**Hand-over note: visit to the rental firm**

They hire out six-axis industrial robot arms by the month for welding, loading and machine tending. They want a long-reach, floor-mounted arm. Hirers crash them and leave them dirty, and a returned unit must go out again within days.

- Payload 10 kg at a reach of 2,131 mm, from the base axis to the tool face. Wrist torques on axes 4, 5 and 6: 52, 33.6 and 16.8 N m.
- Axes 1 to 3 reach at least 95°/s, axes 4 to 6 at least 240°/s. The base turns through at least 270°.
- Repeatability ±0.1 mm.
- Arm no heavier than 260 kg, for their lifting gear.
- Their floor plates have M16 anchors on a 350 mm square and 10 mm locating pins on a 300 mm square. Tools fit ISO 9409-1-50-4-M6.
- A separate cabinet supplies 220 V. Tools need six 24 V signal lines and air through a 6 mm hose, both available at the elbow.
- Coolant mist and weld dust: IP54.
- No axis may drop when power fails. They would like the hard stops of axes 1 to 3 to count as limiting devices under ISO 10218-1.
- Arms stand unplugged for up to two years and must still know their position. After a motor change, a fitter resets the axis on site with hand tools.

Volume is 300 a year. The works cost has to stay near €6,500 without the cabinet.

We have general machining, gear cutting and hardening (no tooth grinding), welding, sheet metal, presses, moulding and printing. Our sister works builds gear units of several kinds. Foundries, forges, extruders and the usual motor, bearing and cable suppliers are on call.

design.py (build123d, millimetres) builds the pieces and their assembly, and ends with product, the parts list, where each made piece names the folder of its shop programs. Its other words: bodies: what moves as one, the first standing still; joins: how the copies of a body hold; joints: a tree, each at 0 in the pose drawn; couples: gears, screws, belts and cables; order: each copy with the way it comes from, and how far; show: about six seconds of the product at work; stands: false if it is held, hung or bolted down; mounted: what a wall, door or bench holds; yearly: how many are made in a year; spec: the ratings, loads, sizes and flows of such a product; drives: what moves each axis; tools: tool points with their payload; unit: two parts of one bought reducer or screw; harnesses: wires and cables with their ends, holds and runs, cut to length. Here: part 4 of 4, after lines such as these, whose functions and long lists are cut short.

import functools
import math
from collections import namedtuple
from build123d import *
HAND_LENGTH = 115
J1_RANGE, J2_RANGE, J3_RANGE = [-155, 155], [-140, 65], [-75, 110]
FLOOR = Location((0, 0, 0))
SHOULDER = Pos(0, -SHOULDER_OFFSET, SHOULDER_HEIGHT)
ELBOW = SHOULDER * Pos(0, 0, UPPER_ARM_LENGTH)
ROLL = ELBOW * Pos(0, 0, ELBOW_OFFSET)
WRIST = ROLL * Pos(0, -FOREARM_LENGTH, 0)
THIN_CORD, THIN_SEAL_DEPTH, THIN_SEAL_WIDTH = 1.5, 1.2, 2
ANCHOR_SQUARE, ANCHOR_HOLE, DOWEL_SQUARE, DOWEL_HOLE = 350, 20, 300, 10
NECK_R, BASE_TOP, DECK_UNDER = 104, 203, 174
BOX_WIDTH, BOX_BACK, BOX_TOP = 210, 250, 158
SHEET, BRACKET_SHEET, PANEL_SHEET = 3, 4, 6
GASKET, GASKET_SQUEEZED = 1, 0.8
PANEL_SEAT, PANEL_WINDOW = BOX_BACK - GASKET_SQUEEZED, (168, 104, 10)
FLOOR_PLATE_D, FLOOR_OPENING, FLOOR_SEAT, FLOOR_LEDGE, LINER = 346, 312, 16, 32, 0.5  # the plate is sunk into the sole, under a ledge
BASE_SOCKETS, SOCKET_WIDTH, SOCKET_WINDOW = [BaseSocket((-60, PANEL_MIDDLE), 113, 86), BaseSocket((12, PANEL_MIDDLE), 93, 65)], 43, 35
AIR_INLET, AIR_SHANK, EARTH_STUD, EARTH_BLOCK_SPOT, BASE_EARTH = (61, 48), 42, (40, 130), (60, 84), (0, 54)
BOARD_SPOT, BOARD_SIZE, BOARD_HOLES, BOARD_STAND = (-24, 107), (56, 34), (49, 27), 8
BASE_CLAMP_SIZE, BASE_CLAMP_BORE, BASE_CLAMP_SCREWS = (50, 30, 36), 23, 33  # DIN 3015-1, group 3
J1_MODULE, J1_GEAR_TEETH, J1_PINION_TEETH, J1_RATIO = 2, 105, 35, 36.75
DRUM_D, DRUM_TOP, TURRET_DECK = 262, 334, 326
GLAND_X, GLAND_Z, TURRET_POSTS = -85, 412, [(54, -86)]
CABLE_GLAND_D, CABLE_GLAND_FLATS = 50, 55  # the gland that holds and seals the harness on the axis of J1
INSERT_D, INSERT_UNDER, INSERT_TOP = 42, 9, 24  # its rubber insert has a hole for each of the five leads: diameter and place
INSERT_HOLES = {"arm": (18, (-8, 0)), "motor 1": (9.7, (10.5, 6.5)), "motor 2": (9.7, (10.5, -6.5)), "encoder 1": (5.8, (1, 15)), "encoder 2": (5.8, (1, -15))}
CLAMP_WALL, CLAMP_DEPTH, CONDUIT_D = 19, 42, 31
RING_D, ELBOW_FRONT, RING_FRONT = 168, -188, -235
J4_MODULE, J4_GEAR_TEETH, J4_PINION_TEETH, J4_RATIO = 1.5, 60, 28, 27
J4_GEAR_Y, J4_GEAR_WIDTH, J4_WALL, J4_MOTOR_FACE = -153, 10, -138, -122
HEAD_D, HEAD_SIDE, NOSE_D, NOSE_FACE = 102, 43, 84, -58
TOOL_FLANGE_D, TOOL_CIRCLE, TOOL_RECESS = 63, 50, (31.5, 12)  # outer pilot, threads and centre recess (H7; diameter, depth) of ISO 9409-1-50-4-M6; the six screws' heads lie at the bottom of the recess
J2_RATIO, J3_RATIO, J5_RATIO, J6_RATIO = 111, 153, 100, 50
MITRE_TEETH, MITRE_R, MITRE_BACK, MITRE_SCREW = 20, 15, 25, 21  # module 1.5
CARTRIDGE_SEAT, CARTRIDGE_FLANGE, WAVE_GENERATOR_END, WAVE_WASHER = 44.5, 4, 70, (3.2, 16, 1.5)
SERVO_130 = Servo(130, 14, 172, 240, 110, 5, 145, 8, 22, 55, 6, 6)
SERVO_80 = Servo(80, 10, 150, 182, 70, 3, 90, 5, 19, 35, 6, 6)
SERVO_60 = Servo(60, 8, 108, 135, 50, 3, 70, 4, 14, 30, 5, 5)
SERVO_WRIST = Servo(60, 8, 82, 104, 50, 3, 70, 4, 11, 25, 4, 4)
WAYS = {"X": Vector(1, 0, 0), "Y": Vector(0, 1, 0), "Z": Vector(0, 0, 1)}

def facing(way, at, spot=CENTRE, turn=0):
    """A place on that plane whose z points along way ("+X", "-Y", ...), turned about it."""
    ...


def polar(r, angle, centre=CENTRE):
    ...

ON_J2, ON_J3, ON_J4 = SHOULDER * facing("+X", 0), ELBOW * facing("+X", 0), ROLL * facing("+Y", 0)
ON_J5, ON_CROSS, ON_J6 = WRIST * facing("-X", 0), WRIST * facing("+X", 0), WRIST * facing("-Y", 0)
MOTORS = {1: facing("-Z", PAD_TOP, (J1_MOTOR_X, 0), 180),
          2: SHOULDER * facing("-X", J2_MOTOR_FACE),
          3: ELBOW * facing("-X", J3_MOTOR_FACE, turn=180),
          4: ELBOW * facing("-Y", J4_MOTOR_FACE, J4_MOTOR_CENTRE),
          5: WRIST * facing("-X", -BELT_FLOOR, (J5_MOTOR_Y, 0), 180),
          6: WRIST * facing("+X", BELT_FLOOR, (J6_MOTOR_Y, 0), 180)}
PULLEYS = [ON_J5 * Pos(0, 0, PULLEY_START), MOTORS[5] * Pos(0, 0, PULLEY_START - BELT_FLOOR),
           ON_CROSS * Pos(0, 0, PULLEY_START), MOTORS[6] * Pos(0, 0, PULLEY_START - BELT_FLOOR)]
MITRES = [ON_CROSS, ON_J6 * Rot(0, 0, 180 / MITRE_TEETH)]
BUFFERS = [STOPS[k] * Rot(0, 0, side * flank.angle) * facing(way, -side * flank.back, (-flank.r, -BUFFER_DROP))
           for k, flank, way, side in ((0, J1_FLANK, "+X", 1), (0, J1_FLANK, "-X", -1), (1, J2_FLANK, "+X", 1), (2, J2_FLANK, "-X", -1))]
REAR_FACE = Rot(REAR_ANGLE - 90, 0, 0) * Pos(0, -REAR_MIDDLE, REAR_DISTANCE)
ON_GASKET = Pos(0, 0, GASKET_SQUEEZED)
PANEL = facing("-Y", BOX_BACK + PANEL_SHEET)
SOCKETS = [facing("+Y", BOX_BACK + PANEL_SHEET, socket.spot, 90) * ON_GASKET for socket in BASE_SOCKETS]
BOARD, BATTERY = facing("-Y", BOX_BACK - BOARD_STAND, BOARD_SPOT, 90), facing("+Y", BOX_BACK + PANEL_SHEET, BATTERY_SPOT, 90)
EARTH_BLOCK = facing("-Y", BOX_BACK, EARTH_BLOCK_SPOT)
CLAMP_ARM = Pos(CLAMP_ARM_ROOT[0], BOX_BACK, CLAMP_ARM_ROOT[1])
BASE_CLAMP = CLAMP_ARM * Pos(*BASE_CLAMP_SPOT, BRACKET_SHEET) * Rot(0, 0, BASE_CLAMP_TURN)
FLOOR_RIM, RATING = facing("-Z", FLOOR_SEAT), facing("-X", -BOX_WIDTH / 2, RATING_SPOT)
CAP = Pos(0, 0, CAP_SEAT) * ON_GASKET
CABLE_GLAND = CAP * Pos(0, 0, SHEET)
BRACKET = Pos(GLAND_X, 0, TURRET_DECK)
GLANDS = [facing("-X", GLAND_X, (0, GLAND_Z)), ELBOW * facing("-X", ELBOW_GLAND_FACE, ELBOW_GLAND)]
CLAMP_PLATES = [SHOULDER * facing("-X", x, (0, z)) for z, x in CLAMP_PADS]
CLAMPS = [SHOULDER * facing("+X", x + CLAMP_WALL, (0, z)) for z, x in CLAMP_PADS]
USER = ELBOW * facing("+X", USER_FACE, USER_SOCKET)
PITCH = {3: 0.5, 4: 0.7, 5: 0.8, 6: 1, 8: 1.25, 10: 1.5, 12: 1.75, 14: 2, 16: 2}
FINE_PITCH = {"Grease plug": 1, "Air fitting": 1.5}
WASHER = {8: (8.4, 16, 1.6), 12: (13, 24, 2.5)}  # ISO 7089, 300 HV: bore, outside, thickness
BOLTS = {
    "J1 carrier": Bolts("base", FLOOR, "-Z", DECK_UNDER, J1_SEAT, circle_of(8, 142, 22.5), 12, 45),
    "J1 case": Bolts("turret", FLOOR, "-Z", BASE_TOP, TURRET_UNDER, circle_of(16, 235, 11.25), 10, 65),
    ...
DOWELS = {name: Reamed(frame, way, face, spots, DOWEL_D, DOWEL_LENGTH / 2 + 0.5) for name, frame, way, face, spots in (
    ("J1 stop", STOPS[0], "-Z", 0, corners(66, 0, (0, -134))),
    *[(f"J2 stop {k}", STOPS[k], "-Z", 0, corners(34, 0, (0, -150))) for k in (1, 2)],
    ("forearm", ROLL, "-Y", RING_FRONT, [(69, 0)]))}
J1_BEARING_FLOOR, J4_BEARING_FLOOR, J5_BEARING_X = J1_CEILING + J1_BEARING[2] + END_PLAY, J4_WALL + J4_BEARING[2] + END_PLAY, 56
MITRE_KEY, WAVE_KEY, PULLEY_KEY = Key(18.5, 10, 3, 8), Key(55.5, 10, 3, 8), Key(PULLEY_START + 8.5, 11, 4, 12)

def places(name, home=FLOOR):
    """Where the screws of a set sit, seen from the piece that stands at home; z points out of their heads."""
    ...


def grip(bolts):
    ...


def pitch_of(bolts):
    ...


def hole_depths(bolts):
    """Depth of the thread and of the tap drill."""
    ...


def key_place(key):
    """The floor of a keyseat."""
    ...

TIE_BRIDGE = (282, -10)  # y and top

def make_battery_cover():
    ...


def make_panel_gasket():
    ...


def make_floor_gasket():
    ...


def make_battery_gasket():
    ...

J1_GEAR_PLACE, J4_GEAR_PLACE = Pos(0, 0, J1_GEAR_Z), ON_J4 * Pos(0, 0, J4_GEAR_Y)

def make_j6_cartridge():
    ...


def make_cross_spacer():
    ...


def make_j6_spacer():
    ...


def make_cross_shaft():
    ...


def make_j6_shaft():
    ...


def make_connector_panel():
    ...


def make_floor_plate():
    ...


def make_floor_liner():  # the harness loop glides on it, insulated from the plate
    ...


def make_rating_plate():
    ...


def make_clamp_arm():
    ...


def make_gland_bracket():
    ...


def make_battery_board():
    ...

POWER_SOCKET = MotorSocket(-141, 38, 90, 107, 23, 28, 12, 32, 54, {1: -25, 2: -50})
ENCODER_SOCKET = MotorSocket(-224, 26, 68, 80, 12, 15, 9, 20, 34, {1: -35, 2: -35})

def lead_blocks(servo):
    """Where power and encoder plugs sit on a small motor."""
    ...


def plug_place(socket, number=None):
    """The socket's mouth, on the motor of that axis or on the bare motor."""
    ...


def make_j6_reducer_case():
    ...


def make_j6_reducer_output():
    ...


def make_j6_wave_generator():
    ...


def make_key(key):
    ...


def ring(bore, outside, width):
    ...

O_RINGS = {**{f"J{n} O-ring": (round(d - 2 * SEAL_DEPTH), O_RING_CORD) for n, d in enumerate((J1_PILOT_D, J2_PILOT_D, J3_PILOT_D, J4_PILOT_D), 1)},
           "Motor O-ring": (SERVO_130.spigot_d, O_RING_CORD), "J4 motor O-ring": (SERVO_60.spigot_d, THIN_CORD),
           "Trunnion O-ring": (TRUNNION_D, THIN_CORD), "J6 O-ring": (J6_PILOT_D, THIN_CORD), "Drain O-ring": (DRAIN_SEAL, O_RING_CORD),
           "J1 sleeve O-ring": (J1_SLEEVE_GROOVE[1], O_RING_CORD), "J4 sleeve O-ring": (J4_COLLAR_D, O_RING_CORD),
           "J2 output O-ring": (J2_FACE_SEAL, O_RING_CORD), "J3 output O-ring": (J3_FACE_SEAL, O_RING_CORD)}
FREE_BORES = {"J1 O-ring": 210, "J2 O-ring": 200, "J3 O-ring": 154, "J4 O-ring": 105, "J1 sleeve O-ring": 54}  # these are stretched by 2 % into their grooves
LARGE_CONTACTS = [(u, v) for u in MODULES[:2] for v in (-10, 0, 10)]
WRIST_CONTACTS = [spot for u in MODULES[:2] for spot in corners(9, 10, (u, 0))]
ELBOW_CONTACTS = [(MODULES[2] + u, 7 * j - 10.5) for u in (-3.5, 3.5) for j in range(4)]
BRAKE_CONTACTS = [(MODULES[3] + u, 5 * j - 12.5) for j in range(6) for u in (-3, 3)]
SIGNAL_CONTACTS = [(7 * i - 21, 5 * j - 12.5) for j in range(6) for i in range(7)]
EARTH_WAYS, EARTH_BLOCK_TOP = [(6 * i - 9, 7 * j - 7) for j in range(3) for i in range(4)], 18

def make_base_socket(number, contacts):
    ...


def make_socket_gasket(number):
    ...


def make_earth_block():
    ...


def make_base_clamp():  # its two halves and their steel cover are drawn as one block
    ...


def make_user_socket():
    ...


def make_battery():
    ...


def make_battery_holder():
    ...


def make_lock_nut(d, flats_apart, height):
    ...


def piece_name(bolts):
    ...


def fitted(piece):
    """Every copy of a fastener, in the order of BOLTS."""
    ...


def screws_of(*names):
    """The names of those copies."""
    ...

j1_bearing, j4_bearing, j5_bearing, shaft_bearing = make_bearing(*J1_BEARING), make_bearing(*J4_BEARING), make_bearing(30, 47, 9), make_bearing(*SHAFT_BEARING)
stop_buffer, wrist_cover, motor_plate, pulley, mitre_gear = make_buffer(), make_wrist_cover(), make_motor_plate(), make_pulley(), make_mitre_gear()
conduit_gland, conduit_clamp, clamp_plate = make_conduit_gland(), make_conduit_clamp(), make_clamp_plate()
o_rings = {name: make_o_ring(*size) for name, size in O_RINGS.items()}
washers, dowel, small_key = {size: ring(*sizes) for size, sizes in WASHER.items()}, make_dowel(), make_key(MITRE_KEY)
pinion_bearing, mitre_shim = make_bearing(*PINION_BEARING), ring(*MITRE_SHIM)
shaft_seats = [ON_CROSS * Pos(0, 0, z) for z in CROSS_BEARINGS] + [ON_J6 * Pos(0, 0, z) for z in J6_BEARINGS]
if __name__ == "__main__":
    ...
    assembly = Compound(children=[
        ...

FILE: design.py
        ON_CROSS * Pos(0, 0, J5_BEARING_X) * j5_bearing[0],  # J5 bearing inner ring-1
        ON_CROSS * Pos(0, 0, J5_BEARING_X) * j5_bearing[1],  # J5 bearing outer ring-1
        ON_CROSS * make_cross_shaft(),  # Cross shaft-1
        MITRES[1] * make_j6_shaft(),  # J6 shaft-1
        ON_CROSS * make_cross_spacer(),  # Cross spacer-1
        ON_J6 * make_j6_spacer(),  # J6 spacer-1
        *[place * mitre_gear for place in MITRES],  # Mitre gear
        *[place * Pos(0, 0, MITRE_BACK) * mitre_shim for place in MITRES],  # Mitre shim
        *[MITRES[k] * key_place(key) * small_key for k, key in ((0, MITRE_KEY), (1, MITRE_KEY), (1, WAVE_KEY))],  # Gear key
        ON_CROSS * key_place(PULLEY_KEY) * make_key(PULLEY_KEY),  # Pulley key-1
        ON_CROSS * Pos(0, 0, HEAD_SIDE - THIN_SEAL_DEPTH / 2) * o_rings["Trunnion O-ring"],  # Trunnion O-ring-1
        ON_J6 * Pos(0, 0, -NOSE_FACE - THIN_SEAL_DEPTH / 2) * o_rings["J6 O-ring"],  # J6 O-ring-1
        *[place * shaft_bearing[0] for place in shaft_seats],  # Shaft bearing inner ring
        *[place * shaft_bearing[1] for place in shaft_seats],  # Shaft bearing outer ring
        ON_J6 * make_j6_cartridge(),  # J6 cartridge-1

        ON_J6 * make_j6_reducer_case(),  # J6 reducer case-1
        ON_J6 * make_j6_reducer_output(),  # J6 reducer output-1
        MITRES[1] * make_j6_wave_generator(),  # J6 wave generator-1
        ON_J6 * Pos(0, 0, WAVE_GENERATOR_END) * ring(*WAVE_WASHER),  # J6 shaft washer-1
        PANEL * make_connector_panel(),  # Connector panel-1
        facing("-Y", PANEL_SEAT + GASKET) * make_panel_gasket(),  # Panel gasket-1
        FLOOR_RIM * ON_GASKET * make_floor_plate(),  # Floor plate-1
        FLOOR_RIM * make_floor_gasket(),  # Floor gasket-1
        Pos(0, 0, FLOOR_SEAT - GASKET_SQUEEZED) * make_floor_liner(),  # Floor liner-1
        RATING * make_rating_plate(),  # Rating plate-1
        CLAMP_ARM * make_clamp_arm(),  # Clamp arm-1
        BASE_CLAMP * make_base_clamp(),  # Base clamp-1
        SOCKETS[0] * make_base_socket(1, WRIST_CONTACTS + ELBOW_CONTACTS + BRAKE_CONTACTS),  # Power socket-1
        SOCKETS[1] * make_base_socket(2, SIGNAL_CONTACTS),  # Base socket-1
        SOCKETS[0] * ON_GASKET.inverse() * make_socket_gasket(1),  # Power socket gasket-1
        SOCKETS[1] * ON_GASKET.inverse() * make_socket_gasket(2),  # Base socket gasket-1
        EARTH_BLOCK * make_earth_block(),  # Earth block-1
        BOARD * make_battery_board(),  # Battery board-1
        BATTERY * make_battery_holder(),  # Battery holder-1
        BATTERY * make_battery(),  # Battery-1
        BATTERY * make_battery_gasket(),  # Battery gasket-1
        BATTERY * ON_GASKET * make_battery_cover(),  # Battery cover-1
        BRACKET * make_gland_bracket(),  # Gland bracket-1
        *[place * conduit_gland for place in GLANDS],  # Conduit gland
        *[place * conduit_clamp for place in CLAMPS],  # Conduit clamp
        *[place * clamp_plate for place in CLAMP_PLATES],  # Clamp plate
        facing("-Y", BOX_BACK, AIR_INLET) * make_lock_nut(14, 19, 7),  # Bulkhead nut-1
        USER * make_user_socket(),  # User socket-1
        *fitted("Air fitting"),  # Air fitting
        *fitted("Earth stud"),  # Earth stud
        *fitted("Grease plug"),  # Grease plug
        *fitted("Screw M3x6"),  # Screw M3x6
        *fitted("Screw M3x8"),  # Screw M3x8
        *fitted("Screw M3x10"),  # Screw M3x10
        *fitted("Screw M3x16"),  # Screw M3x16
        *fitted("Screw M3x20"),  # Screw M3x20
        *fitted("Screw M4x10"),  # Screw M4x10
        *fitted("Screw M4x12"),  # Screw M4x12
        *fitted("Screw M4x16"),  # Screw M4x16
        *fitted("Screw M4x20"),  # Screw M4x20
        *fitted("Screw M5x8"),  # Screw M5x8
        *fitted("Screw M5x10"),  # Screw M5x10
        *fitted("Screw M5x12"),  # Screw M5x12
        *fitted("Screw M5x14"),  # Screw M5x14
        *fitted("Screw M5x20"),  # Screw M5x20
        *fitted("Screw M5x30"),  # Screw M5x30
        *fitted("Screw M6x12"),  # Screw M6x12
        *fitted("Screw M6x16"),  # Screw M6x16
        *fitted("Screw M6x20"),  # Screw M6x20
        *fitted("Screw M6x25"),  # Screw M6x25
        *fitted("Screw M6x45"),  # Screw M6x45
        *fitted("Screw M6x55"),  # Screw M6x55
        *fitted("Screw M8x25"),  # Screw M8x25
        *fitted("Screw M8x35"),  # Screw M8x35
        *fitted("Screw M8x40"),  # Screw M8x40
        *fitted("Screw M8x60"),  # Screw M8x60
        *fitted("Screw M10x55"),  # Screw M10x55
        *fitted("Screw M10x65"),  # Screw M10x65
        *fitted("Screw M12x40"),  # Screw M12x40
        *fitted("Screw M12x45"),  # Screw M12x45
        *fitted("Set screw M4x6"),  # Set screw M4x6
        *fitted("Set screw M4x8"),  # Set screw M4x8
        *fitted("Set screw M5x5"),  # Set screw M5x5
        *fitted("Standoff"),  # Standoff
        *fitted("Sunk screw M3x8"),  # Sunk screw M3x8
        *fitted("Sunk screw M3x10"),  # Sunk screw M3x10
        *fitted("Sunk screw M4x10"),  # Sunk screw M4x10
        *fitted("Sunk screw M4x12"),  # Sunk screw M4x12
        *fitted("Tie post"),  # Tie post
    ])


# ================================================================ the product
RED, BLACK = "#e3242b paint", "#26272a paint"


def made(material, finish, *names):
    return {name: {"folder": name.lower().replace(" ", "_"), "material": material, "finish": finish} for name in names}


def bought(name, material, finish, grams, threads=()):
    return {"bought": name, "material": material, "finish": finish, "grams": grams, **({"threads": list(threads)} if threads else {})}


def xyz(place, *point):
    return [round(v, 3) for v in (place * Pos(*point or (0, 0, 0))).position]


def heading(place, *way):
    return [round(b - a, 3) for a, b in zip(xyz(place), xyz(place, *way or (0, 0, 1)))]


def thread(size, start, end, male=False, pitch=None):
    return {"male": male, "d": size, "pitch": pitch or PITCH[size], "from": start, "to": end}


def threads_of(name, home):
    bolts = BOLTS[name]
    return [thread(bolts.size, xyz(place, 0, 0, -grip(bolts)), xyz(place, 0, 0, -grip(bolts) - hole_depths(bolts)[0])) for place in places(name, home)]


def plug_thread(socket, place=FLOOR, male=False):
    return {"male": male, "d": socket.thread, "pitch": 1, "from": xyz(place, 0, 0, -socket.depth), "to": xyz(place)}  # M23 x 1, M12 x 1


def servo_pieces(piece, servo, rating, grams, shaft_grams):
    name = f"AC servo motor, {servo.side} frame, 220 V {rating}, with keyed shaft, shaft seal, 24 V brake and absolute encoder"
    end = [thread(servo.end_screw, [0, 0, servo.shaft], [0, 0, servo.shaft - 16])] if servo.end_screw else []
    sockets = [plug_thread(socket, plug_place(socket), True) for socket in (POWER_SOCKET, ENCODER_SOCKET) if servo is SERVO_130]
    return {piece: bought(name, "aluminium", "#1d1d1f paint", grams - shaft_grams, sockets), piece + " shaft": bought(name, "steel", "steel", shaft_grams, end)}


def reducer_pieces(name, *parts):
    return {piece: bought(name, "steel", "blackened steel" if piece == "J6 reducer output" else "steel", *rest) for piece, *rest in parts}


def bearing_pieces(piece, name, grams):
    return {f"{piece} {side} ring": bought(name, "steel", "steel", grams / 2) for side in ("inner", "outer")}


def fastener_piece(bolts):
    standard = {"Screw": "ISO4762", "Sunk screw": "ISO10642", "Set screw": "ISO4026"}
    if bolts.kind in standard:
        return {"bought": f"{standard[bolts.kind]} M{bolts.size}x{bolts.length}", "finish": "zinc steel"}
    name, grams = {"Grease plug": ("hexagon socket sealing plug M8 x 1", 4),
                   "Standoff": ("hexagon spacer M3 x 8, male-female", 2), "Tie post": ("hexagon pillar M5 x 60", 26),
                   "Earth stud": ("earthing stud M5 with nut and lock washer", 5), "Air fitting": ("long bulkhead push-in union M14 x 1.5 for 6 mm tube", 70)}[bolts.kind]
    inside = [thread(3, [0, 0, BOARD_STAND], [0, 0, 2])] if bolts.kind == "Standoff" else []
    return bought(name, "steel", "zinc steel", grams, [thread(bolts.size, [0, 0, 0], [0, 0, -bolts.length], True, pitch_of(bolts)), *inside])


MULTIPLE_GLAND = "multiple cable gland M50 x 1.5, IP65, with thread seal and a sealing insert for five leads"
PIECES = {
    **made("cast iron", BLACK, "Base"),
    **made("ductile iron", RED, "Turret"),
    **made("aluminium A356", RED, "Upper arm", "Elbow", "Forearm", "Wrist head"),  # the foundry treats them to T6 before they are machined
    **made("ABS", "#1d1d1f plastic", "Side cover", "Rear cover", "Wrist cover"),
    **made("PA12", "#1d1d1f plastic", "Battery cover"),
    **made("case-hardening steel 16MnCr5", "steel", "J1 centre gear", "J1 pinion", "J4 centre gear", "J4 pinion"),
    **made("alloy steel 42CrMo4", "steel", "Cross shaft", "J6 shaft"),
    **made("steel C45", "blackened steel", "Tool flange", "J1 sleeve", "J4 sleeve", "J1 stop block", "J2 stop block", "J3 stop block", "J4 ring"),
    **made("steel C45", "steel", "Trunnion", "Cross spacer", "J6 spacer"),
    **made("aluminium 6061-T6", "aluminium", "J2 motor plate", "J5 bearing housing", "J6 cartridge", "Pulley"),
    **made("mild steel S235", "zinc steel", "Motor plate", "Clamp plate", "Zero plate", "Buffer plate", "Belt flange", "Clamp arm"),
    **made("mild steel S235", BLACK, "Connector panel", "Gland bracket", "Harness cap", "Floor plate"),
    **made("aluminium 5052-H32", "aluminium", "Rating plate"),
    **made("PET", "white plastic", "Floor liner"),
    **made("TPU", "#a8621c rubber", "Buffer", "J3 buffer"),  # polyurethane, 90 Shore A
    **made("rubber NBR", "black rubber", "Side gasket", "Rear gasket", "Wrist gasket", "Panel gasket", "Floor gasket", "Cap gasket", "Battery gasket"),
    **made("FR4", "green", "Battery board"),
    **servo_pieces("Main motor", SERVO_130, "2.6 kW 10 N m, 3000 rpm at most", 12500, 320),
    **servo_pieces("J3 motor", SERVO_80, "1 kW 3.2 N m", 4000, 200),
    **servo_pieces("J4 motor", SERVO_60, "400 W 1.27 N m", 1700, 105),
    **servo_pieces("Wrist motor", SERVO_WRIST, "200 W 0.64 N m, 5000 rpm at most", 1200, 70),
    **reducer_pieces("hollow cycloidal reducer, maker's own series, size 100, ratio 36.75, with main bearings and drain port", ("J1 reducer case", 8000), ("J1 reducer carrier", 11500, threads_of("J1 carrier", FLOOR)),
                     ("J1 reducer input", 1700, threads_of("J1 gear", FLOOR))),
    **reducer_pieces("cycloidal reducer, maker's own series, size 110, ratio 111, with main bearings", ("J2 reducer case", 7000), ("J2 reducer output", 10400, threads_of("J2 output", ON_J2)), ("J2 input gear", 500)),
    **reducer_pieces("cycloidal reducer, maker's own series, size 40, ratio 153, with main bearings", ("J3 reducer case", 4200), ("J3 reducer output", 5100, threads_of("J3 output", ON_J3)), ("J3 input gear", 190)),
    **reducer_pieces("hollow cycloidal reducer, maker's own series, size 10, ratio 27, with main bearings", ("J4 reducer case", 2300), ("J4 reducer output", 2300, threads_of("J4 output", ON_J4)),
                     ("J4 reducer input", 370, threads_of("J4 gear", ON_J4))),
    **reducer_pieces("strain wave reducer unit 20-100 with keyed input shaft and crossed roller bearing", ("J5 reducer case", 520), ("J5 reducer output", 340, threads_of("J5 output", ON_J5)),
                     ("J5 reducer input", 45, threads_of("belt flange 1", ON_J5))),
    **reducer_pieces("strain wave reducer unit 17-50 with keyed hub and crossed roller bearing", ("J6 reducer case", 320), ("J6 reducer output", 290, threads_of("tool flange", ON_J6)),
                     ("J6 wave generator", 70)),
    **bearing_pieces("J1 bearing", "ball bearing 6814 C3, 70 x 90 x 10", 140),
    **bearing_pieces("J4 bearing", "ball bearing 6807 C3, 35 x 47 x 7", 30),
    **bearing_pieces("J5 bearing", "ball bearing 6906-2RS C3, 30 x 47 x 9", 48),
    **bearing_pieces("Pinion bearing", "ball bearing 6911 C3, 55 x 80 x 13", 185),
    **bearing_pieces("Shaft bearing", "ball bearing 6801-2RS C3, 12 x 21 x 5", 6),  # their seals keep the mitre gears' grease in
    **{f"J{n} seal": bought(f"rotary shaft lip seal {size}", "rubber NBR", "black rubber", grams) for n, size, grams in ((1, "58x80x8", 18), (2, "40x55x7", 12), (3, "30x45x8", 10), (4, "28x42x7", 8))},
    **{name: {"bought": f"ORING {FREE_BORES.get(name, bore)}x{cord}", "material": "rubber NBR"} for name, (bore, cord) in O_RINGS.items()},
    **{f"Washer M{size}": {"bought": f"ISO7089 M{size}", "finish": "zinc steel"} for size in WASHER},
    "Dowel": bought("hardened dowel pin ISO 8734, 8 m6 x 18", "steel", "steel", 7),
    "Pinion circlip": bought("circlip DIN 471, 55 x 2", "spring steel", "blackened steel", 11) | {"flexible": True},  # pliers spread it over the journal
    "Gear key": bought("parallel key DIN 6885 A 3 x 3 x 8", "steel", "steel", 0.5),
    "Pulley key": bought("parallel key DIN 6885 A 4 x 4 x 12", "steel", "steel", 1.4),
    "Mitre shim": bought("shim washer DIN 988, 10 x 16 x 0.3", "steel", "steel", 0.3),
    "J6 shaft washer": bought("shaft end washer 3.2 x 16 x 1.5", "steel", "steel", 2.3),
    "J1 pinion washer": bought("shaft end washer 6.6 x 28 x 3", "steel", "steel", 14),
    "J4 pinion washer": bought("shaft end washer 5.3 x 20 x 2", "steel", "steel", 5),
    "Mitre gear": bought("hardened mitre bevel gear, module 1.5, 20 teeth, bore 10 with keyway", "steel", "steel", 38, threads_of("mitre 1", MITRES[0])),
    "J5 belt": bought("toothed belt HTD 300-3M-6", "rubber CR", "black rubber", 5),
    "J6 belt": bought("toothed belt HTD 435-3M-6", "rubber CR", "black rubber", 7),
    "Power socket": bought("heavy-duty modular bulkhead connector, size 16 B, with leading earth contacts; crimp contacts: 6 of 40 A and 8 of 10 A at 690 V, "
                           "8 of 16 A at 400 V, 12 of 10 A at 250 V", "aluminium", "dark grey paint", 310),
    "Base socket": bought("heavy-duty bulkhead connector for signals, size 10 B, 42 crimp contacts, 250 V 10 A", "aluminium", "dark grey paint", 190),
    "Power socket gasket": bought("flange gasket for a bulkhead housing of size 16 B", "rubber NBR", "black rubber", 2.2),
    "Base socket gasket": bought("flange gasket for a bulkhead housing of size 10 B", "rubber NBR", "black rubber", 2),
    "Earth block": bought("earth distribution block, 12 push-in terminals to 4 mm2, with fixing flanges", "PA6", "#7fae2e plastic", 28),
    "Cable gland": bought(MULTIPLE_GLAND, "PA6", "black plastic", 34, [thread(CABLE_GLAND_D, [0, 0, 0], [0, 0, -9], True, 1.5)]),
    "Gland insert": bought(MULTIPLE_GLAND, "rubber NBR", "black rubber", 16),
    "Base clamp": bought("block clamp DIN 3015-1, group 3, 23 mm, ribbed, with steel cover plate", "PP", "black plastic", 55),
    "Gland nut": bought("lock nut M50 x 1.5", "brass", "zinc steel", 26, [thread(CABLE_GLAND_D, [0, 0, 0], [0, 0, 5], pitch=1.5)]),
    "J1 sleeve bush": bought("push-in insulating end bush for a 50 mm bore", "PA6", "black plastic", 5),
    "J4 sleeve bush": bought("push-in insulating end bush for a 23 mm bore", "PA6", "black plastic", 2),
    "Zero plug": bought("push-in blanking plug for a 6 mm hole", "rubber NBR", "black rubber", 0.4),
    "Power plug": bought("circular plug M23, 6 poles, 630 V 28 A", "zinc", BLACK, 60, [plug_thread(POWER_SOCKET)]),
    "Encoder plug": bought("circular plug M12, 8 poles, screened", "zinc", BLACK, 20, [plug_thread(ENCODER_SOCKET)]),
    "User socket": bought("circular flange socket, size 20, 6 poles", "zinc", "#2f7d46 paint", 25),
    "Battery": bought("lithium primary cell ER26500, 3.6 V 8.5 Ah", "steel", "#5a3f96 plastic", 53),
    "Battery holder": bought("clip holder for one C cell, with spring contacts and leads", "PP", "black plastic", 12),
    "Bulkhead nut": bought("lock nut M14 x 1.5 of the bulkhead union", "steel", "zinc steel", 9, [thread(14, [0, 0, 0], [0, 0, 7], pitch=FINE_PITCH["Air fitting"])]),
    "Conduit gland": bought("flanged conduit gland NW23 with cable seal", "PA6", "black plastic", 40),
    "Conduit clamp": bought("conduit clamp NW23 with two M5 inserts", "PA6", "black plastic", 28, threads_of("clamp 1", CLAMPS[0])),
    **{piece_name(bolts): fastener_piece(bolts) for bolts in BOLTS.values()},
}


def copies(*names):
    """A name without a number is the piece's only copy."""
    return [name if name[-1].isdigit() or name[0] == "@" else name + "-1" for name in names]


def washers_of(*names):
    counts, found = dict.fromkeys(WASHER, 0), []
    for name, bolts in BOLTS.items():
        if bolts.washer:
            found += [f"Washer M{bolts.size}-{counts[bolts.size] + k + 1}" for k in range(len(bolts.spots)) if name in names]
            counts[bolts.size] += len(bolts.spots)
    return found


def dowels_of(*names):
    sets = [name for name, holes in DOWELS.items() for _ in holes.spots]
    return [f"Dowel-{k}" for k, name in enumerate(sets, 1) if name in names]


BODIES = {
    "base": copies("Base", "J1 reducer carrier", "J1 sleeve", "J1 sleeve O-ring", "J1 sleeve bush-1", "J1 sleeve bush-2", "Drain O-ring", "Connector panel",
                   "Power socket", "Base socket", "Earth block", "Battery board", "Battery holder", "Battery", "Battery cover", "Bulkhead nut",
                   "Panel gasket", "Power socket gasket", "Base socket gasket", "Battery gasket", "Floor plate", "Floor gasket", "Floor liner", "Rating plate", "Clamp arm", "Base clamp"),
    "turret": copies("Turret", "J1 reducer case", "J1 bearing outer ring", "J1 seal", "J1 O-ring", "Main motor-1", "Main motor-2", "Motor O-ring-1", "Motor O-ring-2",
                     "J1 stop block", "J2 stop block-1", "J2 stop block-2", *[f"{piece}-{k}" for piece in ("Buffer", "Buffer plate") for k in (1, 2, 3, 4)],
                     "J2 reducer case", "J2 motor plate", "J2 seal", "J2 O-ring", "Gland bracket", "Conduit gland-1",
                     "Pinion bearing outer ring", "Harness cap", "Cap gasket", "Cable gland", "Gland insert", "Gland nut", *dowels_of("J1 stop", "J2 stop 1", "J2 stop 2"),
                     *[f"{plug} plug-{k}" for plug in ("Power", "Encoder") for k in (1, 2)]),
    "upper arm": copies("Upper arm", "J2 reducer output", "J3 reducer output", "J3 buffer", "Conduit clamp-1", "Conduit clamp-2", "Clamp plate-1", "Clamp plate-2",
                        "J2 output O-ring", "J3 output O-ring", "J3 stop block", *washers_of("J2 output", "J3 output", "J3 buffer")),
    "elbow": copies("Elbow", "Side cover", "Rear cover", "Side gasket", "Rear gasket", "J3 reducer case", "J3 motor", "J3 seal", "J3 O-ring", "J4 reducer case", "J4 motor", "J4 bearing outer ring",
                    "J4 seal", "J4 O-ring", "J4 motor O-ring", "Zero plate", "Conduit gland-2", "User socket"),
    "forearm": copies("Forearm", "J4 reducer output", "J4 ring", "J4 sleeve", "J4 sleeve O-ring", "Wrist cover-1", "Wrist cover-2", "Wrist motor-1", "Wrist motor-2", "Motor plate-1", "Motor plate-2",
                      "Wrist gasket-1", "Wrist gasket-2", "J5 belt", "J6 belt", "J5 reducer case", "J5 bearing housing", "J5 bearing outer ring",
                      "J4 sleeve bush-1", "J4 sleeve bush-2", "Zero plug", *dowels_of("forearm"), *washers_of("forearm")),
    "head": copies("Wrist head", "J5 reducer output", "Trunnion", "J5 bearing inner ring", "J6 cartridge", "J6 reducer case", "Trunnion O-ring", "J6 O-ring",
                   *[f"Shaft bearing outer ring-{k}" for k in (1, 2, 3, 4)]),
    "flange": copies("Tool flange", "J6 reducer output"),
    "J1 input": copies("J1 reducer input", "J1 centre gear", "J1 bearing inner ring"),
    "J1 rotor": copies("Main motor shaft-1", "J1 pinion", "J1 pinion washer", "Pinion bearing inner ring", "Pinion circlip"),
    "J2 rotor": copies("Main motor shaft-2", "J2 input gear"),
    "J3 rotor": copies("J3 motor shaft", "J3 input gear"),
    "J4 input": copies("J4 reducer input", "J4 centre gear", "J4 bearing inner ring"),
    "J4 rotor": copies("J4 motor shaft", "J4 pinion", "J4 pinion washer"),
    "J5 input": copies("J5 reducer input", "Pulley-1", "Belt flange-1"),
    "J5 rotor": copies("Wrist motor shaft-1", "Pulley-2", "Belt flange-2"),
    "J6 input": copies("J6 shaft", "J6 spacer", "J6 wave generator", "J6 shaft washer", "Mitre gear-2", "Mitre shim-2", "Gear key-2", "Gear key-3", "Shaft bearing inner ring-3", "Shaft bearing inner ring-4"),
    "J6 cross": copies("Cross shaft", "Cross spacer", "Mitre gear-1", "Mitre shim-1", "Gear key-1", "Pulley key", "Pulley-3", "Belt flange-3", "Shaft bearing inner ring-1", "Shaft bearing inner ring-2"),
    "J6 rotor": copies("Wrist motor shaft-2", "Pulley-4", "Belt flange-4"),
}
for name, bolts in BOLTS.items():
    BODIES[bolts.body] += screws_of(name)

PRESSED = [("J1 bearing inner ring", "J1 reducer input"), ("J1 seal", "Turret"), ("J2 seal", "J2 motor plate"), ("J3 seal", "Elbow"),
           ("J4 seal", "Elbow"), ("J4 bearing inner ring", "J4 reducer input"), ("J4 sleeve", "J4 ring"),
           ("J5 bearing outer ring", "J5 bearing housing"), ("Pinion bearing inner ring", "J1 pinion"), ("Zero plug", "J5 bearing housing"),
           *[(f"J{n} sleeve bush-{k}", f"J{n} sleeve") for n in (1, 4) for k in (1, 2)],
           *[(dowel, "J4 ring" if name == "forearm" else "Turret") for name in DOWELS for dowel in dowels_of(name)],
           *[(f"Shaft bearing inner ring-{k}", "Cross shaft" if k < 3 else "J6 shaft") for k in (1, 2, 3, 4)]]


def hinge(name, on, moves, place, limits=None, way=1):
    return {"name": name, "type": "hinge", "on": on, "moves": moves, "at": xyz(place), "axis": heading(place, 0, 0, way), **({"range": limits} if limits else {})}


def drive(joint, motor, torque, ratio, speed, reducer, **more):
    """The motor's torque through the gearing, less a fifth for losses, and three times that at peak; but no more than the reducer's rated and peak torque."""
    case, geared = copies(motor)[0], 0.8 * torque * ratio
    return {"joint": joint, "by": [case, case.replace("-", " shaft-")], "rated": int(min(geared, reducer[0])), "peak": int(min(3 * geared, reducer[1])),
            "speed": speed, "brake": True, **more}


# ---------------------------------------------------------------- order of assembly
def put(way, travel, *names):
    return {"put": copies(*names), "from": list(WAYS[way[1]] * int(way[0] + "1")) if isinstance(way, str) else way, "travel": travel}


def screw(*names):
    return [put(heading(places(name)[0]), BOLTS[name].length + 2, *screws_of(name)) for name in names]


def group(name, first, *rest):
    return {"group": name, "steps": [{"put": copies(*first)}, *rest]}


def rings(bearing, number=1):
    return f"{bearing} inner ring-{number}", f"{bearing} outer ring-{number}"


def wrist_motor_steps(joint, number, out):
    return [group(f"J{joint} motor", [f"Wrist motor-{number}", f"Wrist motor shaft-{number}"], put(out, 40, f"Motor plate-{number}"), *screw(f"J{joint} motor"),
                  put(out, 30, f"Pulley-{2 * number}"), *screw(f"pulley {2 * number}")),
            put(out, 140, f"@J{joint} motor"), *screw(f"J{joint} plate"),
            put(out, 30, f"Pulley-{2 * number - 1}"), *screw(f"pulley {2 * number - 1}"), put(out, 20, f"J{joint} belt"),
            put(out, 20, f"Belt flange-{2 * number - 1}", f"Belt flange-{2 * number}"), *screw(f"belt flange {2 * number - 1}", f"belt flange {2 * number}")]


def put_keys(shaft, *names):
    return put(heading(shaft, 1, 0, 0), 15, *names)


def buffer_steps(number):
    out = heading(BUFFERS[number - 1])
    return [group(f"buffer {number}", [f"Buffer plate-{number}"], put(out, 20, f"Buffer-{number}")), put(out, 20, f"@buffer {number}"), *screw(f"buffer {number}")]


ORDER = [
    {"put": ["Base-1"]}, *screw("base earth"),  # the robot is built on a stand that is open under the base
    group("J1 input", ["J1 reducer input"], put("+Z", 50, "J1 centre gear"), *screw("J1 gear"), put("+Z", 20, *rings("J1 bearing"))),
    group("J1 reducer", ["J1 reducer case", "J1 reducer carrier"], put("+Z", 70, "J1 O-ring"), put("+Z", 50, "@J1 input")),
    group("turret", ["Turret"], put("-Z", 90, "J1 seal"), put("-Z", 90, "@J1 reducer"), *screw("J1 case"),
          put("-Z", 20, *dowels_of("J1 stop")), put("-Z", 30, "J1 stop block"), *screw("J1 stop"), *buffer_steps(1), *buffer_steps(2)),
    group("J1 sleeve", ["J1 sleeve"], put("+Z", 130, "J1 sleeve O-ring"), put("-Z", 20, "J1 sleeve bush-1")),
    put("+Z", 20, "Drain O-ring"), put("+Z", 80, "@turret"), *screw("J1 carrier", "J1 drain"), put("-Z", 165, "@J1 sleeve"), *screw("J1 sleeve"), put("+Z", 30, "J1 sleeve bush-2"),
    group("cap", ["Harness cap"], put("+Z", 20, "Cable gland", "Gland insert"), put("-Z", 20, "Gland nut")), put("+Z", 20, "Cap gasket"), put("+Z", 20, "@cap"), *screw("cap"),
    group("J1 pinion", ["J1 pinion"], put("+Z", 80, *rings("Pinion bearing")), put("+Z", 70, "Pinion circlip")),
    group("J1 motor", ["Main motor-1", "Main motor shaft-1"], put("-Z", 60, "@J1 pinion"), put("-Z", 60, "J1 pinion washer"), *screw("J1 pinion")),
    put("+Z", 20, "Motor O-ring-1"), put("+Z", 120, "@J1 motor"), *screw("J1 motor", "J1 filler", "J1 vent", "turret posts"),
    group("J2 reducer", ["J2 reducer case", "J2 reducer output"], put("+X", 20, "J2 O-ring"), put("-X", 20, "J2 output O-ring")),
    put("-X", 60, "@J2 reducer"), *screw("J2 case"),
    group("J2 plate", ["J2 motor plate"], put("+X", 20, "J2 seal")), put("+X", 20, "Motor O-ring-2"), put("+X", 30, "@J2 plate"),
    group("J2 motor", ["Main motor-2", "Main motor shaft-2"], put("-X", 60, "J2 input gear"), *screw("J2 input")),
    put("+X", 130, "@J2 motor"), *screw("J2 motor", "J2 vent"),
    put("+Z", 30, "Gland bracket"), *screw("bracket"), put("-X", 30, "Conduit gland-1"), *screw("gland 1"),
    *[group(f"J2 stop {k}", [f"J2 stop block-{k}"], *buffer_steps(2 + k)) for k in (1, 2)],
    put("-X", 20, *dowels_of("J2 stop 1", "J2 stop 2")), put("-X", 60, "@J2 stop 1"), put("-X", 60, "@J2 stop 2"), *screw("J2 stop 1", "J2 stop 2"),
    group("upper arm", ["Upper arm"],
          {"put": ["Conduit clamp-1"], "path": [[16, 0, 0], [0, 0, -110], [-80, 0, 0]]}, put("-X", 20, "Clamp plate-1"), *screw("clamp 1"),
          {"put": ["Conduit clamp-2"], "path": [[12, 0, 0], [0, 0, 80], [-80, 0, 0]]}, put("-X", 20, "Clamp plate-2"), *screw("clamp 2"),
          put("+X", 20, "J3 stop block"), put("+X", 60, "J3 buffer"), put("+X", 20, *washers_of("J3 buffer")), *screw("J3 buffer", "arm earth", "mouth 1", "mouth 2")),
    put("-X", 80, "@upper arm"), put("-X", 120, *washers_of("J2 output")), *screw("J2 output", "J2 filler"),
    group("J3 reducer", ["J3 reducer case", "J3 reducer output"], put("+X", 20, "J3 O-ring"), put("-X", 20, "J3 output O-ring")),
    group("J3 motor", ["J3 motor", "J3 motor shaft"], put("-X", 40, "J3 input gear"), *screw("J3 input")),
    group("J4 input", ["J4 reducer input"], put("+Y", 30, "J4 centre gear"), *screw("J4 gear"), put("+Y", 20, *rings("J4 bearing"))),
    group("J4 reducer", ["J4 reducer case", "J4 reducer output"], put("+Y", 60, "J4 O-ring"), put("+Y", 40, "@J4 input")),
    group("J4 motor", ["J4 motor", "J4 motor shaft"], put("-Y", 40, "J4 motor O-ring"), put("-Y", 40, "J4 pinion"), put("-Y", 10, "J4 pinion washer"), *screw("J4 pinion")),
    group("elbow", ["Elbow"], put("-X", 70, "J3 seal"), put("-X", 70, "@J3 reducer"), *screw("J3 case", "J3 vent"), put("+X", 250, "@J3 motor"), *screw("J3 motor"),
          put("-Y", 80, "J4 seal"), put("-Y", 70, "@J4 reducer"), *screw("J4 case", "J4 vent", "J4 filler"),
          put("+Y", 220, *screws_of("elbow post")),
          put("+Y", 230, "@J4 motor"), *screw("J4 motor"), put("+X", 20, "Zero plate"), put("-X", 30, "Conduit gland-2"), *screw("zero plate", "gland 2")),
    put("+X", 80, "@elbow"), put("-X", 120, *washers_of("J3 output")), *screw("J3 output", "J3 filler"),
    group("J4 ring", ["J4 ring"], put("+Y", 60, "J4 sleeve"), put("+Y", 120, "J4 sleeve O-ring"), put("-Y", 20, "J4 sleeve bush-1", *dowels_of("forearm"))),
    put("-Y", 130, "@J4 ring"), *screw("J4 output"), put("+Y", 220, "J4 sleeve bush-2"),
    put("-Y", 40, "Forearm"), *[put("-Y", 60, name) for name in washers_of("forearm") + screws_of("forearm")],
    put("-Y", 130, "Wrist head"), put("-X", 50, "J5 reducer case", "J5 reducer output", "J5 reducer input"), *screw("J5 case", "J5 output"),
    group("trunnion", ["Cross shaft"], put("+X", 60, *rings("Shaft bearing", 1)), put("+X", 60, "Cross spacer"), put("+X", 60, "Trunnion"), put("+X", 30, *rings("Shaft bearing", 2)),
          put("-X", 20, "Mitre shim-1"), put_keys(ON_CROSS, "Gear key-1", "Pulley key"), put("-X", 20, "Mitre gear-1"), *screw("mitre 1"), put("-X", 40, "Trunnion O-ring")),
    put("+X", 80, "@trunnion"), *screw("trunnion"),
    group("J5 support", ["J5 bearing housing"], put("-X", 20, *rings("J5 bearing"))), put("+X", 40, "@J5 support"), *screw("J5 housing"),
    group("J6 input", ["J6 shaft"], put("-Y", 50, *rings("Shaft bearing", 3)), put("-Y", 50, "J6 spacer"), put("-Y", 50, "J6 cartridge"), put("-Y", 30, *rings("Shaft bearing", 4)),
          put("+Y", 20, "Mitre shim-2"), put_keys(MITRES[1], "Gear key-2", "Gear key-3"), put("+Y", 20, "Mitre gear-2"), *screw("mitre 2")),
    put("-Y", 70, "@J6 input"), *screw("cartridge"), put("-Y", 30, "J6 wave generator"), put("-Y", 10, "J6 shaft washer"), *screw("wave generator"),
    put("-Y", 30, "J6 O-ring"), put("-Y", 40, "J6 reducer case", "J6 reducer output"), *screw("J6 case", "head drilling", "head plug"), put("-Y", 20, "Tool flange"), *screw("tool flange"),
    group("panel", ["Connector panel"], put("+Y", 10, "Power socket gasket", "Base socket gasket"), put("+Y", 30, "Power socket", "Base socket"),
          *screw("socket 1", "socket 2", "standoffs", "earth stud", "air inlet"),
          put("-Y", 30, "Clamp arm"), *screw("clamp arm"), put("+Z", 30, "Base clamp"), *screw("base clamp"),
          put("-Y", 50, "Bulkhead nut"), put("+Y", 20, "Battery holder"), put("-Y", 20, "Battery board", "Earth block"), *screw("battery", "board", "earth block")),
    put("+Y", 20, "Panel gasket"), put("+Y", 160, "@panel"), *screw("panel"),  # the harness is drawn in with the panel, and its loop is laid from below
    group("floor", ["Floor plate"], put("+Z", 10, "Floor liner"), put("+Z", 10, "Floor gasket")), put("-Z", 30, "@floor"), *screw("floor plate"),
    put("+Y", 30, "Battery"), put("+Y", 40, "Battery gasket"), put("+Y", 40, "Battery cover"), *screw("battery cover"), put("-X", 10, "Rating plate"), *screw("rating plate"),
    put("+Y", 20, "Power plug-1", "Encoder plug-1"), put("-Z", 15, "Power plug-2", "Encoder plug-2"),
    put("+X", 30, "User socket"), *screw("user socket", "air outlet"),
    *wrist_motor_steps(5, 1, "-X"), *wrist_motor_steps(6, 2, "+X"), put("+X", 20, "Zero plug"),
    put("+X", 60, "Side gasket"), put(heading(REAR_FACE), 60, "Rear gasket"), put("+X", 30, "Wrist gasket-1"), put("-X", 30, "Wrist gasket-2"),
    put("+X", 60, "Side cover"), put(heading(REAR_FACE), 60, "Rear cover"), put("+X", 30, "Wrist cover-1"), put("-X", 30, "Wrist cover-2"),
    *screw("side cover", "rear cover", "wrist cover 1", "wrist cover 2"),
]

# ---------------------------------------------------------------- wiring
# All supplies come from the cabinet through the two base sockets.
#   Power socket: for each motor U, V, W from its own 220 V servo drive. J1 and J2 draw 10 A, 30 A at peak, on 40 A contacts; J3 4.5 A and J4 2.8 A, 13.5 A at peak,
#     on 16 A contacts; J5 and J6 1.6 A, 4.8 A at peak, on 10 A contacts. The brakes have a module of their own, on the drives' 24 V outputs (0.9 A for J1 and J2,
#     else 0.4 A). The stop circuit in the cabinet cuts the drives, and the brakes fall in.
#   Signal socket: for each encoder 5 V 0.1 A, an RS-485 pair and its screen, which has a contact in every plug and is earthed at the drive;
#     six user lines, 24 V 1 A, to the socket on the elbow.
#   Earth: from the power socket's leading contact to the earth block, and from there one wire each to the six motors, the signal socket's frame and the studs of
#     panel, base and upper arm. Turret, elbow and forearm are earthed through the bare seats of their motors.
#   From the clamp in the base the wires run loose and greased in a loop round the axis of J1, and rise through the sleeve: 880 of free length, turned by 176 degrees a metre.
#     They part under the turret's gland into five leads. Each is sheathed in adhesive-lined shrink tube from its own hole in the gland's insert
#     into the gland of its plug or of the conduit, which goes on through the upper arm.
#   The wrist has a sleeved harness of its own, which plugs in behind the elbow's rear cover.
#   Air: 7 bar from the union on the panel to the union on the elbow.
PHASE_WIRES = {1: ("2.5 mm2", 10, "main power", 1), 2: ("2.5 mm2", 10, "main power", 4), 3: ("AWG18", 4.5, "elbow power", 1),  # size, amps, contacts, the first of them
               4: ("AWG20", 2.8, "elbow power", 5), 5: ("AWG22", 1.6, "wrist power", 1), 6: ("AWG22", 1.6, "wrist power", 5)}
M23_PINS = (1, 2, 6, 3, 4, 5)  # U, V, W, earth, brake plus and minus: 3 is the plug's leading earth contact, which is bonded to its shell
CONDUIT = "conduit 23"


def end(on, by, place, at, out, row=(1, 0, 0), **more):
    return {"on": on, "by": by, "at": xyz(place, *at), "out": heading(place, *out), "row": heading(place, *row), **more}


def contacts(on, by, place, spots, z, way, **more):
    """Single wire ends at spots, numbered from 1."""
    middle = [sum(values) / len(spots) for values in zip(*spots)]
    return end(on, by, place, (*middle, z), (0, 0, way), pins={str(k): xyz(place, *spot, z) for k, spot in enumerate(spots, 1)}, **more)


def hold(place, at, along, **by):
    return {**by, "at": xyz(place, *at), "along": heading(place, *along)}

ENDS = {"main power": contacts("Power socket-1", "solder", SOCKETS[0], LARGE_CONTACTS, -12, -1, amps=40),
        "elbow power": contacts("Power socket-1", "solder", SOCKETS[0], ELBOW_CONTACTS, -12, -1, amps=16),
        "wrist power": contacts("Power socket-1", "solder", SOCKETS[0], WRIST_CONTACTS, -12, -1, amps=10),
        "brakes": contacts("Power socket-1", "solder", SOCKETS[0], BRAKE_CONTACTS, -12, -1, amps=10),
        "signal": contacts("Base socket-1", "solder", SOCKETS[1], SIGNAL_CONTACTS, -12, -1, amps=10),
        "power earth": end("Power socket-1", "ferrule", SOCKETS[0], (BASE_SOCKETS[0].window / 2 - 5, 0, -12), (0, 0, -1)),
        "signal earth": end("Base socket-1", "ferrule", SOCKETS[1], (BASE_SOCKETS[1].window / 2 - 5, 0, -12), (0, 0, -1)),
        "earth block": contacts("Earth block-1", "ferrule", EARTH_BLOCK, EARTH_WAYS, EARTH_BLOCK_TOP, 1),
        "earth": end("Earth stud-1", "ring M5", FLOOR, (EARTH_STUD[0], BOX_BACK - 6, EARTH_STUD[1]), (1, 0, 0), (0, -1, 0)),
        "base earth": end("Earth stud-2", "ring M5", FLOOR, (*BASE_EARTH, DECK_UNDER - 6), (0, 1, 0), (0, 0, -1), after="@J1 sleeve"),
        "arm earth": end("Earth stud-3", "ring M5", SHOULDER, (BOLTS["arm earth"].face - 6, *BOLTS["arm earth"].spots[0]), (0, 1, 0), (-1, 0, 0)),
        "pack": end("Battery holder-1", "lead", BATTERY, (0, 0, -PANEL_SHEET - 1), (0, 0, -1), (0, 1, 0)),
        **{f"board {k}": {"board": "Battery board-1", "ref": f"J{k}", "keyed": "J2 and J3 carry the same two nets, and may be swapped"} for k in (1, 2, 3)},
        "user": end("User socket-1", "solder", USER, (0, 0, -10), (0, 0, -1), (0, 1, 0), pitch=2.5),
        "air in": end("Air fitting-1", "fitting", places("air inlet")[0], (0, 0, -AIR_SHANK), (0, 0, -1)),
        "air out": end("Air fitting-2", "fitting", places("air outlet")[0], (0, 0, -AIR_SHANK), (0, 0, -1))}
for n in (1, 2):
    for role, plug, piece, socket in (("motor", "M23 6", "Power plug", POWER_SOCKET), ("encoder", "M12 8", "Encoder plug", ENCODER_SOCKET)):
        ENDS[f"{role} {n}"] = end(f"Main motor-{n}", plug, plug_place(socket, n), (socket.tail, 0, socket.knee), (1, 0, 0), (0, 1, 0), drawn=f"{piece}-{n}", fitted_in_place=True)
WRIST_ENDS = {}
for n, motor, servo, side in ((3, "J3 motor-1", SERVO_80, 0), (4, "J4 motor-1", SERVO_60, 1), (5, "Wrist motor-1", SERVO_WRIST, -1), (6, "Wrist motor-2", SERVO_WRIST, -1)):
    for role, plug, (_, y, z) in zip(("motor", "encoder"), ("Mini-Fit 2x3", "Micro-Fit 2x4"), lead_blocks(servo)):
        mouth, out = ((7 * side, y, z), (side, 0, 0)) if side else ((0, y + 5.5, z), (0, 1, 0))
        (WRIST_ENDS if n > 4 else ENDS)[f"{role} {n}"] = end(motor, plug, MOTORS[n], mouth, out, (0, 0, 1), fitted_in_place=n < 5, keyed="numbered sleeves, and leads cut to reach one motor")
for name, plug, at in (("motor link", "Mini-Fit 2x6", (-26, -15, 109)), ("encoder link", "Micro-Fit 2x7", (-26, 13, 108))):
    ENDS[name] = end("Elbow-1", plug, ELBOW, at, (-1, 0, 0), (0, 1, 0), mates=f"Wrist.{name}", fitted_in_place=True)
    WRIST_ENDS[name] = end("Elbow-1", plug, ELBOW, at, (1, 0, 0), (0, 1, 0), mates=f"Arm.{name}", fitted_in_place=True)

J1_LOOP = [(150, 105, 56), (195, 102, 44), (240, 100, 34), (285, 96, 30), (330, 92, 30), (10, 74, 32), (40, 38, 48), (150, 10, 92), (190, 8, 160)]  # angle, radius, z
HOLDS = {"base clamp": hold(BASE_CLAMP, (0, 0, BASE_CLAMP_SIZE[2] / 2), (0, 1, 0), by="Base clamp-1"),
         "sleeve split": hold(CAP, (0, 0, -40), (0, 0, 1)),
         **{f"{lead} seal": hold(CABLE_GLAND, (*spot, (INSERT_UNDER + INSERT_TOP) / 2), (0, 0, 1), by="Gland insert-1") for lead, (_, spot) in INSERT_HOLES.items()},
         **{name: hold(FLOOR, (*polar(r, 45, TURRET_POSTS[0]), TURRET_DECK + z), (0.7, -0.7, 0), tie="Tie post-1") for name, r, z in (("J2 tie", 10, 43), ("J2 encoder tie", 8, 53))},
         **{f"gland {k + 1}": hold(place, (0, 0, 12), (0, 0, 1), by=f"Conduit gland-{k + 1}") for k, place in enumerate(GLANDS)},
         **{f"clamp {k + 1}": hold(place, (0, 0, CLAMP_DEPTH / 2 + 1), (0, 1, 0), by=f"Conduit clamp-{k + 1}") for k, place in enumerate(CLAMPS)},
         "elbow split": hold(ELBOW, (5, 12, 140), (1, 0, 0))}
WRIST_HOLDS = {"elbow tie": hold(ROLL, (22, J4_MOTOR_FACE + 54, 0), (0, 1, 0), tie="Tie post-2"),
               "forearm tie": hold(WRIST, (0, TIE_BRIDGE[0], TIE_BRIDGE[1] + 6), (0, 1, 0), tie="Forearm-1")}

RUNS = [
    ["pack", 125, "board 1"],
    *[[name, length, "base clamp"] for name, length in (("main power", 135), ("elbow power", 125), ("wrist power", 135), ("brakes", 125), ("signal", 135),
                                                      ("earth block", 150), ("air in", 140), ("board 2", 120), ("board 3", 120))],
    *[[name, length, "earth block"] for name, length in (("power earth", 165), ("signal earth", 80), ("earth", 78))],
    ["base clamp", 230, [-68, 82, 92], [-58, 88, 132], [-12, 100, 152], "base earth"],  # long enough for the panel to be drawn out
    ["base clamp", 820, *[xyz(FLOOR, *polar(r, angle), z) for angle, r, z in J1_LOOP], "sleeve split"],
    *[["sleeve split", 62 if lead == "arm" else 63, f"{lead} seal"] for lead in INSERT_HOLES],
    {"via": ["motor 2 seal", 122, "J2 tie", 92, "motor 2"], "cover": "shrink"},
    {"via": ["encoder 2 seal", 215, [16, -24, 432], [42, -55, 422], "J2 encoder tie", 200, [135, -108, 392], [195, -112, 395], "encoder 2"], "cover": "shrink"},
    {"via": ["motor 1 seal", 250, [16, 35, 435], [42, 112, 475], "motor 1"], "cover": "shrink"},
    {"via": ["encoder 1 seal", 305, [6, 32, 460], [50, 88, 545], "encoder 1"], "cover": "shrink"},
    {"via": ["arm seal", 121, [-28, 0, 405], "gland 1"], "cover": "shrink"},
    {"via": ["gland 1", 430, [-185, -12, 405], [-225, -90, 450], [-200, -160, 550], "clamp 1"], "cover": CONDUIT},
    ["clamp 1", 135, xyz(SHOULDER, -150, 36, 105), "arm earth"],
    {"via": ["clamp 1", 440, "clamp 2"], "cover": CONDUIT},
    {"via": ["clamp 2", 378, xyz(ELBOW, -175, 12, 0), xyz(ELBOW, -172, 14, 115), "gland 2"], "cover": CONDUIT},
    ["gland 2", 120, "elbow split"],
    ["elbow split", 148, xyz(ELBOW, 80, 5, 115), "motor 3"],
    ["elbow split", 193, xyz(ELBOW, 80, -10, 120), xyz(ELBOW, 135, -5, 100), "encoder 3"],
    ["elbow split", 168, xyz(ELBOW, 52, -45, 170), xyz(ELBOW, 48, -42, 212), "motor 4"],
    ["elbow split", 150, xyz(ELBOW, 58, 8, 180), "encoder 4"],
    ["elbow split", 115, "air out"],
    {"via": ["elbow split", 255, xyz(ELBOW, 70, -40, 125), xyz(ELBOW, 75, -115, 121), "user"], "cover": "braid"},
    ["gland 2", 100, "motor link"],
    ["gland 2", 100, "encoder link"],
]
WRIST_RUNS = [
    ["motor link", 75, "elbow tie"],
    ["encoder link", 105, "elbow tie"],
    {"via": ["elbow tie", 795, xyz(ROLL, 0, -130, 0), xyz(ROLL, 0, -240, 0), xyz(ROLL, 0, -500, -10), "forearm tie"], "cover": "sleeve"},
    ["forearm tie", 176, xyz(WRIST, 0, 212, 38), "motor 5"],
    ["forearm tie", 181, xyz(WRIST, 25, 207, 38), "encoder 5"],
    ["forearm tie", 110, "motor 6"],
    ["forearm tie", 110, "encoder 6"],
]

EARTHED = ("power earth", "signal earth", "earth", "base earth", "arm earth")
WIRES = [["CELL", "pack.1", "board 1.1", "AWG26 red", 0.01], ["GND", "pack.2", "board 1.2", "AWG26 black", 0.01],
         *[["PE", f"earth block.{way}", f"{name}.1", "2.5 mm2 flex green-yellow"] for way, name in enumerate(EARTHED, 7)],
         *[[f"USER{k}", f"signal.{35 + k}", f"user.{k}", "AWG24 flex grey", 1] for k in range(1, 7)]]
CABLES = [{"kind": "PU hose", "d": 6, "from": "air in", "to": "air out"}]
WRIST_WIRES, WRIST_CABLES = [], []


def encoder_cable(n, start, first, finish, last):
    """first, last: the pin of its first core at either end."""
    cores = [("5V", "red", 0.1), ("0V", "black", 0.1), ("D+", "blue", 0.02), ("D-", "violet", 0.02), ("SCREEN", "screen", 0)]
    return {"kind": "4x0.14 screened twisted-pair robot cable", "d": 4.2, "from": start, "to": finish,
            "cores": [[f"ENC{n} {net}", str(first + k), str(last + k), colour, load] for k, (net, colour, load) in enumerate(cores)]}


for n, (gauge, amps, module, first) in PHASE_WIRES.items():
    brake, cell = 0.9 if n < 3 else 0.4, 2 * ((n - 1) % 3)
    leads = [*[(f"{phase}{n}", f"{module}.{first + k}", f"{gauge} flex {colour}", amps) for k, (phase, colour) in enumerate(zip("UVW", ("brown", "black", "grey")))],
             ("PE", f"earth block.{n}", f"{gauge} flex green-yellow", 0),
             (f"BRAKE{n}+", f"brakes.{2 * n - 1}", "AWG22 flex red", brake), (f"BRAKE{n}-", f"brakes.{2 * n}", "AWG22 flex blue", brake)]
    backup = [(net, f"board {2 + (n > 3)}.{cell + pin}", f"AWG26 flex {colour}", 0.001) for pin, net, colour in ((1, "VBAT", "orange"), (2, "GND", "white"))]
    for role, wires, start, ways in (("motor", leads, 1, 6), ("encoder", backup, 6, 7)):
        pins = M23_PINS if role == "motor" and n < 3 else range(start, start + len(wires))
        for pin, (net, source, size, load) in zip(pins, wires):
            link = f"{role} link.{ways * (n - 5) + pin}"
            WIRES.append([net, source, link if n > 4 else f"{role} {n}.{pin}", size, load])
            if n > 4:
                WRIST_WIRES.append([net, link, f"{role} {n}.{pin}", size, load])
    if n > 4:
        CABLES.append(encoder_cable(n, "signal", 5 * n - 4, "encoder link", 7 * (n - 5) + 1))
        WRIST_CABLES.append(encoder_cable(n, "encoder link", 7 * (n - 5) + 1, f"encoder {n}", 1))
    else:
        CABLES.append(encoder_cable(n, "signal", 5 * n - 4, f"encoder {n}", 1))
HARNESSES = [{"name": "Arm", "after": "@panel", "ends": ENDS, "holds": HOLDS, "runs": RUNS, "wires": WIRES, "cables": CABLES},
             {"name": "Wrist", "after": "Forearm-1", "ends": WRIST_ENDS, "holds": WRIST_HOLDS, "runs": WRIST_RUNS, "wires": WRIST_WIRES, "cables": WRIST_CABLES}]

product = {
    "name": "Six-axis industrial robot arm, 10 kg, 2131 mm",
    "yearly": 300,
    "pieces": PIECES,
    "bodies": BODIES,
    "joins": [[*copies(*pair), "press"] for pair in PRESSED] + [["Battery-1", "Battery holder-1", "snap"], ["Floor liner-1", "Floor plate-1", "glue"]]
             + [[f"Buffer-{k}", f"Buffer plate-{k}", "glue"] for k in (1, 2, 3, 4)],
    "joints": [  # the ranges are the controller's; J1 to J3 meet their buffers 2 degrees beyond them
        hinge("J1", "base", "turret", Pos(0, 0, BASE_TOP), J1_RANGE),
        hinge("J2", "turret", "upper arm", ON_J2, J2_RANGE, -1),
        hinge("J3", "upper arm", "elbow", ON_J3, J3_RANGE, -1),
        hinge("J4", "elbow", "forearm", ON_J4 * Pos(0, 0, ELBOW_FRONT), [-180, 180]),
        hinge("J5", "forearm", "head", ON_J5, [-115, 115]),
        hinge("J6", "head", "flange", ON_J6 * Pos(0, 0, -NOSE_FACE), [-360, 360]),
        hinge("J1 input", "turret", "J1 input", J1_GEAR_PLACE),
        hinge("J1 rotor", "turret", "J1 rotor", MOTORS[1], way=-1),
        hinge("J2 rotor", "turret", "J2 rotor", MOTORS[2]),
        hinge("J3 rotor", "elbow", "J3 rotor", MOTORS[3]),
        hinge("J4 input", "elbow", "J4 input", J4_GEAR_PLACE),
        hinge("J4 rotor", "elbow", "J4 rotor", MOTORS[4], way=-1),
        hinge("J5 input", "forearm", "J5 input", PULLEYS[0]),
        hinge("J5 rotor", "forearm", "J5 rotor", MOTORS[5]),
        hinge("J6 input", "head", "J6 input", ON_J6),
        hinge("J6 cross", "head", "J6 cross", ON_CROSS),
        hinge("J6 rotor", "forearm", "J6 rotor", MOTORS[6]),
    ],
    "couples": [
        {"follows": "J1 input", "drive": "J1", "ratio": -J1_RATIO, "between": copies("J1 reducer input", "J1 reducer carrier"), "unit": True},
        {"follows": "J1 rotor", "drive": "J1 input", "ratio": -J1_GEAR_TEETH / J1_PINION_TEETH, "between": copies("J1 pinion", "J1 centre gear")},
        {"follows": "J2 rotor", "drive": "J2", "ratio": J2_RATIO, "between": copies("J2 input gear", "J2 reducer output"), "unit": True},
        {"follows": "J3 rotor", "drive": "J3", "ratio": -J3_RATIO, "between": copies("J3 input gear", "J3 reducer output"), "unit": True},
        {"follows": "J4 input", "drive": "J4", "ratio": J4_RATIO, "between": copies("J4 reducer input", "J4 reducer output"), "unit": True},
        {"follows": "J4 rotor", "drive": "J4 input", "ratio": -J4_GEAR_TEETH / J4_PINION_TEETH, "between": copies("J4 pinion", "J4 centre gear")},
        {"follows": "J5 input", "drive": "J5", "ratio": -J5_RATIO, "between": copies("J5 reducer input", "J5 reducer output"), "unit": True},
        {"follows": "J5 rotor", "drive": "J5 input", "between": ["Pulley-2", "Pulley-1"], "belt": "J5 belt-1"},
        {"follows": "J6 input", "drive": "J6", "ratio": -J6_RATIO, "between": copies("J6 wave generator", "J6 reducer output"), "unit": True},
        {"follows": "J6 cross", "drive": "J6 input", "ratio": -1, "between": ["Mitre gear-1", "Mitre gear-2"]},
        {"follows": "J6 rotor", "drive": "J6 cross", "between": ["Pulley-4", "Pulley-3"], "belt": "J6 belt-1"},  # this motor also turns one for one with J5
    ],
    "drives": [
        drive("J1", "Main motor-1", 10, J1_RATIO * J1_GEAR_TEETH / J1_PINION_TEETH, 110, (980, 2450)),
        drive("J2", "Main motor-2", 10, J2_RATIO, 146, (1078, 2695)),
        drive("J3", "J3 motor", 3.2, J3_RATIO, 134, (412, 1029)),
        drive("J4", "J4 motor", 1.27, J4_RATIO * J4_GEAR_TEETH / J4_PINION_TEETH, 273, (98, 245)),
        drive("J5", "Wrist motor-1", 0.64, J5_RATIO, 300, (40, 82)),
        drive("J6", "Wrist motor-2", 0.64, J6_RATIO, 342, (21, 44), **{"with": "J5"}),
    ],
    "tools": [{"on": "Tool flange-1", "at": xyz(ON_J6, 0, 0, HAND_LENGTH), "payload_kg": 10}],
    "harnesses": HARNESSES,
    "order": ORDER,
    "show": [
        {"move": {"J1": -45, "J2": -42, "J3": -8, "J5": -40}, "seconds": 1.4},
        {"move": {"J2": -10, "J3": 15, "J5": -90, "J6": 90}, "seconds": 1},
        {"move": {"J1": 70, "J2": -25, "J3": 20, "J4": 90, "J5": 50, "J6": -180}, "seconds": 2},
        {"move": {"J1": 0, "J2": 0, "J3": 0, "J4": 0, "J5": 0, "J6": 0}, "seconds": 1.6},
    ],
    "stands": False,
    "mounted": ["Base-1"],
    "spec": {"grams": 230000, "volts": 220, "mates": [["Tool flange-1", f"PCD {TOOL_CIRCLE}"], ["Base-1", f"holes {ANCHOR_SQUARE}"]],
             "loads": [{"on": "Tool flange-1", "newtons": 100, "way": [0, 0, -1]},
                       *[{"joint": joint, "newton_metres": torque} for joint, torque in (("J4", 52), ("J5", 33.6), ("J6", 16.8))]]},
}
